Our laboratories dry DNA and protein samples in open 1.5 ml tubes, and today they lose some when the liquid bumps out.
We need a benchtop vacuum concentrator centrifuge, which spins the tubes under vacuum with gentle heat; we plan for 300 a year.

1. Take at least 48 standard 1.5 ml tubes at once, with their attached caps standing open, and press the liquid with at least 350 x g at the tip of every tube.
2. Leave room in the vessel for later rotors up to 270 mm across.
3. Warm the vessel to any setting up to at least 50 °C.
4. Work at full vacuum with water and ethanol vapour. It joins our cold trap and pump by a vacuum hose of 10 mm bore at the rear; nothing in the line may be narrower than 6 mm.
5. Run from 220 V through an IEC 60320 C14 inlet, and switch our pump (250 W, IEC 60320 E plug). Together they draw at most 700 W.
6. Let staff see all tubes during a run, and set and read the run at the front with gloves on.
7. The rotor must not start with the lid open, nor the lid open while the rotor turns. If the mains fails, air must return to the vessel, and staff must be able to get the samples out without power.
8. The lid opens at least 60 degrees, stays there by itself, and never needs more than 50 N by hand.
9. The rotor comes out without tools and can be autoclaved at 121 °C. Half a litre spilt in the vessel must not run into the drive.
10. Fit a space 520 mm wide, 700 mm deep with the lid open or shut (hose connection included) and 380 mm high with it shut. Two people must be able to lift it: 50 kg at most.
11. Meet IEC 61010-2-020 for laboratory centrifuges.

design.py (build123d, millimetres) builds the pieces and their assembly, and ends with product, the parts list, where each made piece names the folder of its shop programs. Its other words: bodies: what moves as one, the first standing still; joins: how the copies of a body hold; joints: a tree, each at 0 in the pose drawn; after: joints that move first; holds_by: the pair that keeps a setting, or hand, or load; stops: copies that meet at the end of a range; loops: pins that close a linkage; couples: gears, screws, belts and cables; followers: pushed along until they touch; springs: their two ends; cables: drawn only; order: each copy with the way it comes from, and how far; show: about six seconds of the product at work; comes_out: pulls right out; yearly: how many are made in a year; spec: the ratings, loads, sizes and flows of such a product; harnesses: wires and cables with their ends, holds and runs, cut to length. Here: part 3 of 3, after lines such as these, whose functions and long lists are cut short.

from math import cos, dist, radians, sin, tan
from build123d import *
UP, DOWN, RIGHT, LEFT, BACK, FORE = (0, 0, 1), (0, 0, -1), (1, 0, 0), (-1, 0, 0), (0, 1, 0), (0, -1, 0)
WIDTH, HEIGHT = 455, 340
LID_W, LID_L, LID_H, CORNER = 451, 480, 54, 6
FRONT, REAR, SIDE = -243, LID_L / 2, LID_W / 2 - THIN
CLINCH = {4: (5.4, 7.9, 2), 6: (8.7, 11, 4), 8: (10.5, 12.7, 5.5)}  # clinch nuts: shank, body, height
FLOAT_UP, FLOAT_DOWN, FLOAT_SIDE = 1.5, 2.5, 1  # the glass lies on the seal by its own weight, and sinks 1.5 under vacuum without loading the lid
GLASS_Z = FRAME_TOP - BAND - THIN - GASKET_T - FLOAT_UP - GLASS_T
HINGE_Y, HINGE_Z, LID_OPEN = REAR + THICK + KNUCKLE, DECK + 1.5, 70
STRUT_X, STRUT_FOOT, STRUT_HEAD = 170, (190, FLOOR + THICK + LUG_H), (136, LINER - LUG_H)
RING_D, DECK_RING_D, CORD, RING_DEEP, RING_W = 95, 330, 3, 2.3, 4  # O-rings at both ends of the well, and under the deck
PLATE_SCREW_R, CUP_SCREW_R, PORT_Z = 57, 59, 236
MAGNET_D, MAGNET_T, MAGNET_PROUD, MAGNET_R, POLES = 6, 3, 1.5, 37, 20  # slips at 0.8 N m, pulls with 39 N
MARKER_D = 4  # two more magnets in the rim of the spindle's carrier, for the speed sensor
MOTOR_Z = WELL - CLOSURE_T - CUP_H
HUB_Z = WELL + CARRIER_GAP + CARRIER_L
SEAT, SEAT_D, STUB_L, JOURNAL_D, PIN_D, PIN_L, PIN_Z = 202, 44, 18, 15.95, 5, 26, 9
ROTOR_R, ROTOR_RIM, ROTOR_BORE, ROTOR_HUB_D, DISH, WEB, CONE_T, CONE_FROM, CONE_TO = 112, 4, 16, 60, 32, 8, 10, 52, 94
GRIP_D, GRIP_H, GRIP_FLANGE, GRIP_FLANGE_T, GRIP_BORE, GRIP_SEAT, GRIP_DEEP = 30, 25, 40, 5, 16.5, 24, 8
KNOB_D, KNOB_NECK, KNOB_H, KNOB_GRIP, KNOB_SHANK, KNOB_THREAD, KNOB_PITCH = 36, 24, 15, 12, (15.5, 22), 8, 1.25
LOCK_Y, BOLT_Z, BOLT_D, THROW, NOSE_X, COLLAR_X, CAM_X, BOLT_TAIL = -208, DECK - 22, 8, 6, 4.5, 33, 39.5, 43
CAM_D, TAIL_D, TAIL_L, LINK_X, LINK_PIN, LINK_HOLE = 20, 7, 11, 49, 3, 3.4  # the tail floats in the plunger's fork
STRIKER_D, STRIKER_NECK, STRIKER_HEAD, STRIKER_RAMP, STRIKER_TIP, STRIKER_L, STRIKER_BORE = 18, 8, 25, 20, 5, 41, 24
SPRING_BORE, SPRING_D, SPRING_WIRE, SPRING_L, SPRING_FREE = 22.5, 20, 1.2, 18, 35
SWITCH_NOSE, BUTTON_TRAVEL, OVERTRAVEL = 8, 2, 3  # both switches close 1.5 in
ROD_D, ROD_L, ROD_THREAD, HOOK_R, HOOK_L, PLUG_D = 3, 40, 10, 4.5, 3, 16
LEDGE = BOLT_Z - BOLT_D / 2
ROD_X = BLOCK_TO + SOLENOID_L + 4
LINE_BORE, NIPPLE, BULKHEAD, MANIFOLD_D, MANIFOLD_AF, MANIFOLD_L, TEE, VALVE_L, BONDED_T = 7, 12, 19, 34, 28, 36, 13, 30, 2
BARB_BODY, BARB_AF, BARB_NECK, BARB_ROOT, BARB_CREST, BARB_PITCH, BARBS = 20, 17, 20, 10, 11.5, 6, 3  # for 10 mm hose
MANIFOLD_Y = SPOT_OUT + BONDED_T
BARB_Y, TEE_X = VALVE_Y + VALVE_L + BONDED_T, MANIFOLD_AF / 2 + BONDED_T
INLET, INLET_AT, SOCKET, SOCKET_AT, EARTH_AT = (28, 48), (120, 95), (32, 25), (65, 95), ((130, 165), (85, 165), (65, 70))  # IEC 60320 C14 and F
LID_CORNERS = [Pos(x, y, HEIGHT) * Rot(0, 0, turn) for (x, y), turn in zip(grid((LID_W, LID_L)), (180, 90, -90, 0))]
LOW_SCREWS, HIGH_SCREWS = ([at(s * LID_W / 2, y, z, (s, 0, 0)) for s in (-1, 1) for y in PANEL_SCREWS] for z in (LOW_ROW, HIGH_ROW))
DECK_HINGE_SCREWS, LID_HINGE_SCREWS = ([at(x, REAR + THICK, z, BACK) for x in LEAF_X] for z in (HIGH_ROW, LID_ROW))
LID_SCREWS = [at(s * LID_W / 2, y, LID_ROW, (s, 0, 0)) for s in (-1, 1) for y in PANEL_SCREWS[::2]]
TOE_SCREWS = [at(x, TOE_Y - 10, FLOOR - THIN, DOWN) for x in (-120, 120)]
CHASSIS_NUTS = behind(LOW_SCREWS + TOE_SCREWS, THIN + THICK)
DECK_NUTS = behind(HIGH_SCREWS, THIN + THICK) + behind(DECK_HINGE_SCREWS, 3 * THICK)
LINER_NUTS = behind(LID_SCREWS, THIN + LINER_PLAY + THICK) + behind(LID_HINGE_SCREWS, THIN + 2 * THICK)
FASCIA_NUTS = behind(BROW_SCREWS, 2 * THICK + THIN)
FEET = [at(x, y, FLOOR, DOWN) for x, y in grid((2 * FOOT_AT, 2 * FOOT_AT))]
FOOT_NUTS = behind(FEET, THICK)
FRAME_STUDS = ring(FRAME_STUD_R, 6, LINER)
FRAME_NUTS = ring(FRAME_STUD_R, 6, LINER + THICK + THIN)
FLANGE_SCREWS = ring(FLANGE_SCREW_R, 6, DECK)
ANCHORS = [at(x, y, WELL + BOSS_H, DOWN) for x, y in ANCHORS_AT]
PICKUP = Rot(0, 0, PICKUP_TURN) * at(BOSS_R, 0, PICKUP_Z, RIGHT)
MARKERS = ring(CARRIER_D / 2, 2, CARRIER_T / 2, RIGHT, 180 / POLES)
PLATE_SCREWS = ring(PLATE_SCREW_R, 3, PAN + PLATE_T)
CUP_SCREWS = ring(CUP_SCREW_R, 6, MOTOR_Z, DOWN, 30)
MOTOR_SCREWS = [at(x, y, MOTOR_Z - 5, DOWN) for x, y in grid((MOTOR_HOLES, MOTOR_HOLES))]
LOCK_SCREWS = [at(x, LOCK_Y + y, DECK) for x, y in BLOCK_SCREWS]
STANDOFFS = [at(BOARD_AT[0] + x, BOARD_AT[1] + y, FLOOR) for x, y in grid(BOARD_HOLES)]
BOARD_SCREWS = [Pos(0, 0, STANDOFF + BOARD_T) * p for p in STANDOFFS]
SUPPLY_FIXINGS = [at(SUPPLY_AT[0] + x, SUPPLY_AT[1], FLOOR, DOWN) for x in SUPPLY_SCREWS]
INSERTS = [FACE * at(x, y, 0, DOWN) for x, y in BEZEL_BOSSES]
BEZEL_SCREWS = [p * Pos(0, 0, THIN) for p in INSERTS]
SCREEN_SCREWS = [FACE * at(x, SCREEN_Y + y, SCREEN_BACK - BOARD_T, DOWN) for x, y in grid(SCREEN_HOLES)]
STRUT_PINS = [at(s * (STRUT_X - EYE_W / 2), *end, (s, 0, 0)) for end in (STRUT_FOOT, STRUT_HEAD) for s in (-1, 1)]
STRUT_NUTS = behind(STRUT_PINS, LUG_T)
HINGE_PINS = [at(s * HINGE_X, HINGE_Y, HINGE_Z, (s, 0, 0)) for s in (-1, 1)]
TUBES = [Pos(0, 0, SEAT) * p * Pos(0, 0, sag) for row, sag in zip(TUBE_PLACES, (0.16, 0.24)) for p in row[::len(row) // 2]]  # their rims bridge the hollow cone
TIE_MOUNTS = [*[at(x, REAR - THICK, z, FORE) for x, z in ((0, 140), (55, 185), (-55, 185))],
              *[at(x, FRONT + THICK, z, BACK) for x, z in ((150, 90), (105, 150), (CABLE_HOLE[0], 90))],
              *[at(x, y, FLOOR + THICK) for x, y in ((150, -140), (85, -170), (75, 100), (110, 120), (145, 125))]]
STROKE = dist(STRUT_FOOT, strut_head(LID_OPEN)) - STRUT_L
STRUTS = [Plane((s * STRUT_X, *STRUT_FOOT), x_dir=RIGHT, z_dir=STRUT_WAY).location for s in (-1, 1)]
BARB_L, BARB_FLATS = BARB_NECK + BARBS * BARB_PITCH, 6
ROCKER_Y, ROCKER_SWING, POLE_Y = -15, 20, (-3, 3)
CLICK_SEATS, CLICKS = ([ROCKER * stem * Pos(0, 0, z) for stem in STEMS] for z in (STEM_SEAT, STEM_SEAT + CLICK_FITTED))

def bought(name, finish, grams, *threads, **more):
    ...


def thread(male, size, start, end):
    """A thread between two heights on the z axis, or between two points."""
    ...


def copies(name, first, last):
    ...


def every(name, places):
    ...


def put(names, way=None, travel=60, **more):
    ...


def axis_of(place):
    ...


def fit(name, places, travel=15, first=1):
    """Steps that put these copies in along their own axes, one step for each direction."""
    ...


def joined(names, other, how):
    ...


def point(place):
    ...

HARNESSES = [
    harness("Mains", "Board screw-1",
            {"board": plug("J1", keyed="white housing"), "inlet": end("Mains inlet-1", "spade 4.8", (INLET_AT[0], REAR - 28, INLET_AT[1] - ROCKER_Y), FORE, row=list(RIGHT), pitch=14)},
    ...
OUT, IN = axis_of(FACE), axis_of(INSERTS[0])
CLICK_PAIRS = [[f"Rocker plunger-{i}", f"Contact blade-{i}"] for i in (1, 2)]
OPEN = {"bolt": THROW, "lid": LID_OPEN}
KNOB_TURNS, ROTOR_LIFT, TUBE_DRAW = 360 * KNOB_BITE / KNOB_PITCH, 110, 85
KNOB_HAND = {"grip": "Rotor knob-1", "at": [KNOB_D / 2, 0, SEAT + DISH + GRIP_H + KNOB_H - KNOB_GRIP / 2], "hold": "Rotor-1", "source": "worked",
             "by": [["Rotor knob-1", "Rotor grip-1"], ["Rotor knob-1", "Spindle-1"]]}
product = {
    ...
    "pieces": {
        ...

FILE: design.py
        "Pump socket": bought("snap-in mains outlet IEC 60320 F, 250 V 10 A", "black plastic", 14),
        "Sample tube": bought("microcentrifuge tube 1.5 ml", "clear", 1, material="PP medical", prop=True),
        "Foot": bought("rubber foot 40 x 30 with M6 stud", "black rubber", 45, thread(True, 6, 0, -10)),
        "Grommet": bought("rubber grommet 20 x 25", "black rubber", 2, material="rubber EPDM"),
        "Release plug": bought("snap-in blanking plug 16 with cord eye", "white plastic", 1, material="PA6", flexible=True),
        "Tie mount": bought("self-adhesive cable tie mount 19 x 19", "white plastic", 1, material="PA6"),
        "Tie anchor": bought("screw-on cable tie mount 19 x 9", "white plastic", 1, material="PA6"),
        "Strut pin": bought("shoulder screw ISO 7379 8 x 10, M6", "stainless steel", 11, thread(True, 6, 0, -11)),
        "Flange screw": bought("button head screw M5 x 12, self-sealing under its head", "stainless steel", 3, thread(True, 5, 0, -12)),
        "Striker nut": bought("self-clinching nut M8", "stainless steel", 3, thread(False, STRIKER_NECK, -0.9, CLINCH[STRIKER_NECK][2])),
        "Drive pin": bought("grooved pin ISO 8742 5 x 26", "stainless steel", 5),
        **{name: bought("toothed lock washer DIN 6798 A 4.3", "stainless steel", 0.1) for name in ("Panel washer", "Earth washer")},  # they bite through the coat, and earth panels, deck, fascia and lid cover
        "Circlip": bought("internal circlip DIN 472 32 x 1.2", "stainless steel", 2),
        "Wave washer": bought("bearing preload wave washer 27 x 31.6, free height 2, 25 N at 1", "stainless steel", 0.5),
        "Well O-ring": {"bought": f"ORING {RING_D}x{CORD}", "material": "rubber FKM"},
        "Deck O-ring": {"bought": f"ORING {DECK_RING_D}x{CORD}", "material": "silicone"},
        **{name: {"bought": "BEARING 6002", "finish": "stainless steel"} for name in ("Bearing outer ring", "Bearing inner ring")},  # stainless, sealed, C3 clearance, with vacuum grease
        **{name: {"bought": size, "finish": "stainless steel"} for size, names in {
            "ISO7380 M4x8": ("Panel screw", "Toe screw"), "ISO7380 M4x10": ("Hinge screw", "Lid screw", "Brow screw", "Lock screw"),
            "ISO4762 M5x16": ("Plate screw",), "ISO4762 M5x40": ("Cup screw",), "ISO4762 M4x10": ("Motor screw",), "ISO4026 M4x6": ("Set screw",),
            "ISO7045 M3x6": ("Board screw", "Supply screw", "Bezel screw"), "ISO7045 M4x6": ("Chamber earth screw", "Anchor screw"), "TAPPING 2.9x9.5": ("Screen screw",),
            "CLINCH M4": ("Chassis nut", "Deck nut", "Liner nut", "Fascia nut"), "CLINCH M6": ("Foot nut",),
            "STUD M4x12": ("Frame stud", "Earth stud"), "ISO4032 M4": ("Earth nut",), "ISO10511 M4": ("Frame nut",), "ISO4035 M8": ("Striker lock nut",),
            "ISO7040 M6": ("Strut nut",), "STANDOFF M3x10": ("Standoff",), "DIN6799 4": ("Hinge clip",)}.items() for name in names},
        "Magnet": {"bought": f"MAGNET {MAGNET_D}x{MAGNET_T}"},  # all magnets are sold sealed in nickel and epoxy
        "Marker magnet": {"bought": f"MAGNET {MARKER_D}x{MAGNET_T}"},
        "Bezel insert": {"bought": "INSERT M3x4"},
    },
    "bodies": {
        "frame": [],
        "lid": ["Lid cover-1", "Lid liner-1", "Window frame-1", "Window guard-1", "Window trim-1", "Striker-1", "Striker nut-1", "Striker lock nut-1", *every("Lid corner", LID_CORNERS), *copies("Panel washer", 15, 18),
                *copies("Window gasket", 1, 2), *copies("Hinge leaf", 3, 4), *copies("Strut lug", 3, 4), *copies("Strut pin", 3, 4), *copies("Strut nut", 3, 4),
                *every("Liner nut", LINER_NUTS), *every("Lid screw", LINER_NUTS), *every("Frame stud", FRAME_STUDS), *every("Frame nut", FRAME_NUTS)],
        "glass": ["Window-1"],
        "bolt": ["Lock bolt-1", "Link pin-1", "Solenoid plunger-1", "Release rod-1"],
        "button": ["Switch button-1"],
        "bolt button": ["Bolt switch button-1"],
        "rocker": ["Mains rocker-1", *every("Rocker spring", CLICKS)],
        **{f"plunger {i}": [name] for i, name in enumerate(every("Rocker plunger", CLICKS), 1)},
        "motor": ["Motor shaft-1", "Magnet carrier-2", "Set screw-2", *copies("Magnet", POLES + 1, 2 * POLES)],
        "spindle": ["Spindle-1", "Drive pin-1", "Magnet carrier-1", "Set screw-1", "Bearing spacer-1",
                    *copies("Magnet", 1, POLES), *every("Marker magnet", MARKERS), *copies("Bearing inner ring", 1, 2)],
        "rotor": ["Rotor-1", "Rotor grip-1"],
        "knob": ["Rotor knob-1"],
        **{f"{body} {i}": [f"{name}-{i}"] for body, name in (("rod", "Gas spring rod"), ("cylinder", "Gas spring cylinder")) for i in (1, 2)},
        **{f"tube {i}": [name] for i, name in enumerate(every("Sample tube", TUBES), 1)},
    },
    # The screws of drive and lock, the solenoid, the speed sensor and the release rod also take thread locker
    "joins": [
        *joined(copies("Cheek", 1, 2), "Fascia-1", "weld"), *joined(every("Lid corner", LID_CORNERS), "Lid cover-1", "weld"),  # TIG, ground flush
        *joined(copies("Strut lug", 1, 2), "Chassis-1", "weld"), *joined(copies("Strut lug", 3, 4), "Lid liner-1", "weld"),  # spot welds
        # Nuts, studs and standoffs are clinched: the sheet flows into an undercut behind their knurl
        *joined(every("Chassis nut", CHASSIS_NUTS) + every("Foot nut", FEET) + every("Standoff", STANDOFFS) + every("Earth stud", EARTH_AT), "Chassis-1", "press"),
        *joined(every("Deck nut", DECK_NUTS), "Deck-1", "press"),
        *joined(every("Liner nut", LINER_NUTS) + every("Frame stud", FRAME_STUDS) + ["Striker nut-1"], "Lid liner-1", "press"),
        *joined(every("Fascia nut", FASCIA_NUTS), "Fascia-1", "press"),
        *joined(every("Bezel insert", INSERTS), "Bezel-1", "press"),  # knurled, and melted in
        ["Rotor grip-1", "Rotor-1", "press"], ["Bolt bush-1", "Lock block-1", "press"], ["Link pin-1", "Solenoid plunger-1", "press"],
        *joined(copies("Bearing inner ring", 1, 2) + ["Drive pin-1"], "Spindle-1", "press"),  # the pin grips by its raised grooves
        *joined(copies("Magnet", 1, POLES) + every("Marker magnet", MARKERS), "Magnet carrier-1", "glue"),
        *joined(copies("Magnet", POLES + 1, 2 * POLES), "Magnet carrier-2", "glue"),  # north and south in turn
        ["Heater-1", "Chamber-1", "glue"], *joined(copies("Heater strap", 1, 2), "Heater-1", "clamp"),  # on bare metal
        *joined(every("Tie mount", TIE_MOUNTS), "Chassis-1", "glue"), *joined(copies("Slot kerb", 1, 2), "Deck-1", "glue"),
        *joined(["Mains inlet-1", "Pump socket-1"], "Chassis-1", "snap"),
        ["Circlip-1", "Bearing plate-1", "snap"], ["Lid seal-1", "Chamber-1", "press"],
        ["Overlay-1", "Bezel-1", "glue"], *joined(["Lid cover-1", "Window guard-1"], "Window trim-1", "glue"), ["Release plug-1", "Right panel-1", "snap"],
    ],
    "joints": [
        {"name": "mains", "type": "hinge", "on": "frame", "moves": "rocker", "at": [INLET_AT[0], REAR, INLET_AT[1] - ROCKER_Y], "axis": list(UP), "range": [0, ROCKER_SWING],
         "holds_by": CLICK_PAIRS[0]},
        *[{"name": f"plunger {i}", "type": "slide", "on": "rocker", "moves": f"plunger {i}", "at": list(p.position), "axis": axis_of(p), "range": [-1, 0]} for i, p in enumerate(CLICKS, 1)],
        {"name": "bolt", "type": "slide", "on": "frame", "moves": "bolt", "at": [0, LOCK_Y, BOLT_Z], "axis": list(RIGHT), "range": [0, THROW]},
        {"name": "lid", "type": "hinge", "on": "frame", "moves": "lid", "at": [0, HINGE_Y, HINGE_Z], "axis": list(LEFT), "range": [0, LID_OPEN], "after": {"bolt": THROW},
         "holds_by": ["Gas spring rod-1", "Gas spring cylinder-1"]},  # at 0 it hangs on the bolt; a hand can press it 0.2 degrees further, onto the glass
        {"name": "float", "type": "slide", "on": "lid", "moves": "glass", "at": [0, 0, GLASS_Z], "axis": list(UP), "range": [-FLOAT_DOWN, FLOAT_UP]},
        {"name": "button", "type": "slide", "on": "frame", "moves": "button", "at": [0, LOCK_Y, LEDGE - STRIKER_HEAD], "axis": list(UP), "range": [-OVERTRAVEL, BUTTON_TRAVEL]},
        {"name": "bolt button", "type": "slide", "on": "frame", "moves": "bolt button", "at": [CAM_X, LOCK_Y, BOLT_Z - CAM_D / 2], "axis": list(UP), "range": [-OVERTRAVEL, BUTTON_TRAVEL]},
        *[{"name": f"strut swing {i}", "type": "hinge", "on": "frame", "moves": f"rod {i}", "at": list(p.position), "axis": list(LEFT), "range": [0, 15]} for i, p in enumerate(STRUTS, 1)],
        *[{"name": f"strut {i}", "type": "slide", "on": f"rod {i}", "moves": f"cylinder {i}", "at": list(p.position), "axis": axis_of(p), "range": [0, STROKE]} for i, p in enumerate(STRUTS, 1)],
        {"name": "motor", "type": "hinge", "on": "frame", "moves": "motor", "at": [0, 0, MOTOR_Z], "axis": list(UP)},
        {"name": "spin", "type": "hinge", "on": "frame", "moves": "spindle", "at": [0, 0, HUB_Z], "axis": list(UP)},
        {"name": "knob", "type": "screw", "on": "spindle", "moves": "knob", "at": [0, 0, SEAT + DISH], "axis": list(UP), "pitch": KNOB_PITCH, "range": [0, KNOB_TURNS],
         "comes_out": True, "after": OPEN},
        {"name": "rotor", "type": "slide", "on": "spindle", "moves": "rotor", "at": [0, 0, SEAT], "axis": list(UP), "range": [0, ROTOR_LIFT], "comes_out": True, "holds_by": "hand",
         "after": {**OPEN, "knob": KNOB_TURNS}},
        *[{"name": f"tube {i}", "type": "slide", "on": "rotor", "moves": f"tube {i}", "at": list(p.position), "axis": axis_of(p), "range": [0, TUBE_DRAW], "comes_out": True, "after": OPEN}
          for i, p in enumerate(TUBES, 1)],
    ],
    "loops": [{"between": [f"cylinder {i}", "lid"], "at": [p.position.X, *STRUT_HEAD], "axis": list(RIGHT)} for i, p in enumerate(STRUTS, 1)],
    "couples": [{"follows": "spin", "drive": "motor", "ratio": 1, "between": ["Magnet-1", f"Magnet-{POLES + 1}"]}],  # no teeth: the magnets pull across the closure plate
    "followers": [{"joint": "button", "between": ["Switch button-1", "Striker-1"], "toward": 1},
                  {"joint": "bolt button", "between": ["Bolt switch button-1", "Lock bolt-1"], "toward": 1}, {"joint": "float", "between": ["Window-1", "Lid seal-1"], "toward": -1},
                  *[{"joint": f"plunger {i}", "between": pair, "toward": 1} for i, pair in enumerate(CLICK_PAIRS, 1)]],
    "stops": [{"joint": "bolt", "at": 0, "between": ["Lock bolt-1", "Lock block-1"]}, {"joint": "bolt", "at": THROW, "between": ["Solenoid plunger-1", "Solenoid-1"]},
              {"joint": "float", "at": -FLOAT_DOWN, "between": ["Window-1", "Window gasket-1"]}, {"joint": "float", "at": FLOAT_UP, "between": ["Window-1", "Window gasket-2"]},
              *[{"joint": "mains", "at": angle, "between": ["Mains rocker-1", "Mains inlet-1"]} for angle in (0, ROCKER_SWING)],
              *[{"joint": f"strut {i}", "at": STROKE, "between": [f"Gas spring cylinder-{i}", f"Gas spring rod-{i}"]} for i in (1, 2)]],
    "springs": [*[{"copy": f"Gas spring cylinder-{i}", "from": ["frame", list(p.position)], "to": ["lid", [p.position.X, *STRUT_HEAD]]} for i, p in enumerate(STRUTS, 1)],
                *[{"copy": f"Rocker spring-{i}", "from": ["rocker", list(seat.position)], "to": [f"plunger {i}", list(p.position)]} for i, (seat, p) in enumerate(zip(CLICK_SEATS, CLICKS), 1)],
                {"copy": "Bolt spring-1", "from": ["bolt", [BOLT_TAIL, LOCK_Y, BOLT_Z]], "to": ["frame", [BOLT_TAIL + SPRING_L, LOCK_Y, BOLT_Z]]}],
    # Without power the plug is prised out, and is the handle of a cord that draws the bolt
    "cables": [{"d": 2.5, "finish": "red plastic", "through": [["bolt", [ROD_X + ROD_L + HOOK_R, LOCK_Y + HOOK_R, BOLT_Z], list(DOWN)], ["frame", [SIDE - 22, LOCK_Y, BOLT_Z - 45], list(RIGHT)],
                                                               ["frame", [LID_W / 2 - 5.5, LOCK_Y, BOLT_Z], list(UP)]]}],
    "order": [
        put("Chassis-1"), put(copies("Strut lug", 1, 2), UP),
        *fit("Chassis nut", CHASSIS_NUTS), *fit("Foot nut", FOOT_NUTS), put(every("Standoff", STANDOFFS) + every("Earth stud", EARTH_AT), DOWN, 15),
        *fit("Foot", FEET), put(copies("Grommet", 1, 2), BACK, 10),
        put(["Mains inlet-1", "Mains rocker-1", *every("Rocker spring", CLICKS), *CLICK_PAIRS[0], *CLICK_PAIRS[1]], BACK), put("Pump socket-1", BACK),
        *fit("Tie mount", TIE_MOUNTS), put("Power supply-1", UP), *fit("Supply screw", SUPPLY_FIXINGS),
        put(every("Earth washer", EARTH_AT), UP, 15), put("Controller board-1", UP), *fit("Board screw", BOARD_SCREWS), put(copies("Earth nut", 1, 2), UP, 15),
        put(["Gas spring rod-1", "Gas spring cylinder-1"], LEFT, 30), put(["Gas spring rod-2", "Gas spring cylinder-2"], RIGHT, 30),
        *fit("Strut pin", STRUT_PINS[:2], 22), *fit("Strut nut", STRUT_NUTS[:2]),

        {"group": "front", "steps": [
            put("Fascia-1"), put(every("Fascia nut", FASCIA_NUTS), path=[[0, -8, 0], [0, 0, -60], [0, 60, 0]]), put("Cheek-1", LEFT), put("Cheek-2", RIGHT),
            {"group": "display", "steps": [put("Bezel-1"), *fit("Bezel insert", INSERTS), put("Touchscreen-1", IN), *fit("Screen screw", SCREEN_SCREWS), put("Overlay-1", OUT)]},
            put("@display", OUT), *fit("Bezel screw", BEZEL_SCREWS, 90)]},
        put("@front", FORE), *fit("Panel washer", TOE_SCREWS, first=13), *fit("Toe screw", TOE_SCREWS),
        {"group": "vessel", "steps": [
            put("Chamber-1"), {"group": "heater", "steps": [put("Heater-1"), put("Heater strap-1", DOWN), put("Heater strap-2", UP)]},
            put("@heater", DOWN, 90),  # the heater is wrapped on, and its straps are then drawn tight
            put(["Lid seal-1", "Deck O-ring-1", "Well O-ring-2"], UP, 150),
            {"group": "spindle unit", "steps": [
                put("Bearing plate-1"), put(["Bearing outer ring-1", "Bearing inner ring-1"], UP), put("Bearing spacer-1", UP),
                put(["Bearing outer ring-2", "Bearing inner ring-2"], UP), put("Wave washer-1", UP, 10), put("Circlip-1", UP, 10),
                put("Spindle-1", UP), put("Drive pin-1", RIGHT),  # the anvil backs the lower inner ring, then the journal: no force crosses the balls
                put("Magnet carrier-1", DOWN), put("Set screw-1", RIGHT, 10), put(copies("Magnet", 1, POLES), DOWN), *fit("Marker magnet", MARKERS)]},
            put("@spindle unit", UP, 170), *fit("Plate screw", PLATE_SCREWS, 20), put("Well O-ring-1", DOWN), put("Closure plate-1", DOWN),
            {"group": "motor unit", "steps": [
                put("Motor cup-1"), put(["Motor-1", "Motor shaft-1"], DOWN), *fit("Motor screw", MOTOR_SCREWS), put("Magnet carrier-2", UP), put("Set screw-2", RIGHT, 70),
                put(copies("Magnet", POLES + 1, 2 * POLES), UP)]},
            put("@motor unit", DOWN), *fit("Cup screw", CUP_SCREWS, 45),
            put(["Thermistor-1", "Thermal fuse-1", "Earth washer-4", *every("Tie anchor", ANCHORS)], DOWN, 15), put(["Chamber earth screw-1", *every("Anchor screw", ANCHORS)], DOWN, 15),
            *fit("Speed sensor", [PICKUP], 120), put("Line seal-1", BACK), put("Manifold-1", BACK), put("Port nut-1", FORE, 20), put("Line seal-2", BACK), put("Vacuum valve-1", BACK),
            put("Tee seal-1", LEFT, 20), put("Tee seal-2", RIGHT, 20), put("Vent valve-1", RIGHT, 20), put("Pressure sensor-1", LEFT, 20)]},
        {"group": "lock", "steps": [put("Lock block-1"), put("Bolt bush-1", RIGHT, 70), put(["Lid switch-1", "Switch button-1"], DOWN), put(["Bolt switch-1", "Bolt switch button-1"], DOWN)]},
        {"group": "top", "steps": [put("Deck-1"), *fit("Deck nut", DECK_NUTS), put(copies("Slot kerb", 1, 2), UP), put("@vessel", DOWN), *fit("Flange screw", FLANGE_SCREWS),
                                   put("@lock", DOWN), *fit("Lock screw", LOCK_SCREWS)]},
        put("@top", UP, 300), put("Earth nut-3", path=[[0, 0, 70], [200, 0, 0]]),
        *[put(f"Brow screw-{i}", path=[[0, 12, 0], [80 * s, 0, 0]]) for i, s in ((1, -1), (2, 1))],
        put(copies("Hinge leaf", 1, 2), BACK), *fit("Hinge screw", DECK_HINGE_SCREWS), put("Line seal-3", LEFT, 240), put("Hose barb-1", BACK),
        {"group": "rotor", "steps": [put("Rotor-1"), put("Rotor grip-1", UP)]},
        put("@rotor", UP, ROTOR_LIFT), put("Rotor knob-1", UP, 80), *fit("Sample tube", TUBES, 40),
        {"group": "lid", "steps": [
            put("Lid liner-1"), put(copies("Strut lug", 3, 4), DOWN), *fit("Liner nut", LINER_NUTS), put("Striker nut-1", UP), put(every("Frame stud", FRAME_STUDS), DOWN, 15),
            put("Window gasket-1", UP), put("Window-1", UP), put("Window gasket-2", UP), put("Window frame-1", UP), *fit("Frame nut", FRAME_NUTS),
            {"group": "cover", "steps": [put("Lid cover-1"), put(every("Lid corner", LID_CORNERS), UP), put("Window trim-1", DOWN), put("Window guard-1", DOWN)]},
            put("@cover", UP), put(copies("Hinge leaf", 3, 4), BACK),
            *fit("Panel washer", LID_SCREWS, first=15), *fit("Lid screw", LID_SCREWS + LID_HINGE_SCREWS),
            put("Striker lock nut-1", DOWN), put("Striker-1", DOWN)]},
        put("@lid", UP, 80), *fit("Hinge pin", HINGE_PINS, 75), put(copies("Hinge clip", 1, 4), BACK, 15),
        # The upper strut pins go in with the lid raised and the gas springs at full length
        *[put(f"Strut pin-{i}", path=[[25 * s, 0, 0], [0, 0, -40], [60 * s, 0, 0]]) for i, s in ((3, -1), (4, 1))],
        *[put(f"Strut nut-{i}", path=[[-12 * s, 0, 0], [0, 0, -40], [0, -20, 0], [100 * s, 0, 0]]) for i, s in ((3, -1), (4, 1))],
        {"group": "bolt unit", "steps": [put("Solenoid plunger-1"), put("Lock bolt-1", LEFT), put("Link pin-1", BACK, 20), put("Bolt spring-1", RIGHT, 120), put("Solenoid-1", RIGHT, 120)]},
        put("@bolt unit", RIGHT, 230), put("Release rod-1", RIGHT, 100),
        put("Left panel-1", LEFT), put("Right panel-1", RIGHT), *fit("Panel washer", LOW_SCREWS + HIGH_SCREWS), *fit("Panel screw", LOW_SCREWS + HIGH_SCREWS),
        put("Release plug-1", RIGHT),
    ],
    "harnesses": HARNESSES,
    "spec": {
        "volts": 220, "watts": 700, "rpm": 2000, "rcf": 500, "grams": 46000, "range_c": [0, 60], "hot": {"Heater-1": 65},  # watts (with the pump) and grams are upper limits
        "mates": [["Rotor-1", "tube 1.5 hole"]],
        "wetted": ["Chamber-1", "Window-1", "Lid seal-1", "Well O-ring-1", "Closure plate-1", "Bearing plate-1", "Spindle-1", "Magnet carrier-1", "Rotor-1", "Rotor grip-1", "Rotor knob-1",
                   "Manifold-1", "Hose barb-1", "Bearing spacer-1", "Bearing outer ring-1", "Circlip-1", "Drive pin-1", "Plate screw-1", "Set screw-1", "Magnet-1",
                   "Marker magnet-1", "Wave washer-1", "Port nut-1", "Line seal-1", "Tee seal-1", "Vacuum valve-1", "Vent valve-1", "Pressure sensor-1"],  # by vapour; only the tubes hold liquid
        "meets": ["water", "ethanol"],
        "loads": [{"in": "Chamber-1", "bar": -1}, {"joint": "spin", "newton_metres": 0.8}, {"joint": "lid", "newtons": 80}],
        "flows": [{"of": "air", "bar": -1, "in": [0, MANIFOLD_Y - BULKHEAD + 2, PORT_Z], "out": [0, BARB_Y + BARB_L - 2, PORT_Z], "bore": 6}],
        "acts": [
            {"act": "hose on barb", "mate": "vacuum hose 10 mm bore", "grip": "Hose barb-1", "at": [0, BARB_Y + BARB_L, PORT_Z], "hold": "Chassis-1", "from": 0, "to": BARBS * BARB_PITCH,
             "by": ["hose stretch"], "curve": [[0, 0], [4, 25], [10, 40], [18, 55]], "source": "worked"},  # the hand grips the hose
            {"act": "key press", "joint": "mains", "from": 0, "to": ROCKER_SWING, "grip": "Mains rocker-1", "at": [INLET_AT[0] - 6, REAR + 5.5, INLET_AT[1] - ROCKER_Y], "hold": "Chassis-1",
             "by": [*every("Rocker spring", CLICKS), *CLICK_PAIRS], "curve": [[0, 3.9], [4, 3.9], [7.5, 3.5], [10, 1.1], [12.5, -1.1], [19.8, -1.7], [ROCKER_SWING, 0]], "source": "worked"},
            {"act": "raise lid", "joint": "lid", "from": 2, "to": LID_OPEN, "grip": "Lid cover-1", "at": [SIDE - 6, 3 - REAR, HEIGHT], "hold": "Chassis-1",  # unlocked, it rises until it bears the glass; it stays up from 55 degrees
             "by": copies("Gas spring cylinder", 1, 2), "curve": [[2, 10], [20, 11], [35, 9], [50, 4], [70, -5]], "source": "worked"},
            {"act": "undo rotor knob", "joint": "knob", "from": 0, "to": KNOB_TURNS, **KNOB_HAND, "curve": [[0, 1500], [30, 20], [KNOB_TURNS, 10]]},
            {"act": "lift", "joint": "rotor", "from": 0, "to": ROTOR_LIFT, "grip": "Rotor grip-1", "at": [0, -GRIP_D / 2, SEAT + DISH + GRIP_H / 2], "hold": "Chassis-1",
             "by": [["Rotor-1", "Spindle-1"]], "curve": [[0, 12], [ROTOR_LIFT, 12]], "source": "worked"},
            {"act": "rotor fix", "joint": "knob", "from": KNOB_TURNS, "to": 0, **KNOB_HAND, "curve": [[KNOB_TURNS, 10], [30, 20], [0, 2000]]},
            {"act": "tube from hole", "joint": "tube 1", "from": 0, "to": TUBE_DRAW, "grip": "Sample tube-1", "at": point(TUBES[0] * Pos(19, 0, 1)), "hold": "Rotor-1",
             "by": [["Sample tube-1", "Rotor-1"]], "curve": [[0, 0.02], [20, 0.01], [TUBE_DRAW, 0.01]], "source": "worked"},
            {"act": "lid latch", "joint": "lid", "from": LID_OPEN, "to": 0, "grip": "Lid cover-1", "at": [SIDE - 6, 3 - REAR, HEIGHT], "hold": "Chassis-1",
             "by": ["Gas spring cylinder-1", "Gas spring cylinder-2", "Bolt spring-1", "the seal takes over the glass's weight"],
             "curve": [[70, 10], [50, 2], [35, -1], [20, -2], [3, 0], [1.8, 15], [1.2, 28], [0.3, 40], [0, 40]], "source": "worked"},
        ],
    },
    "show": [{"light": True, "seconds": 0.3}, {"move": {"bolt": THROW}, "seconds": 0.3}, {"move": {"lid": LID_OPEN}, "seconds": 1.4}, {"move": {"lid": 0}, "seconds": 1.4},
             {"move": {"bolt": 0}, "seconds": 0.3}, {"move": {"motor": 1440}, "seconds": 3, "steady": True}],
}
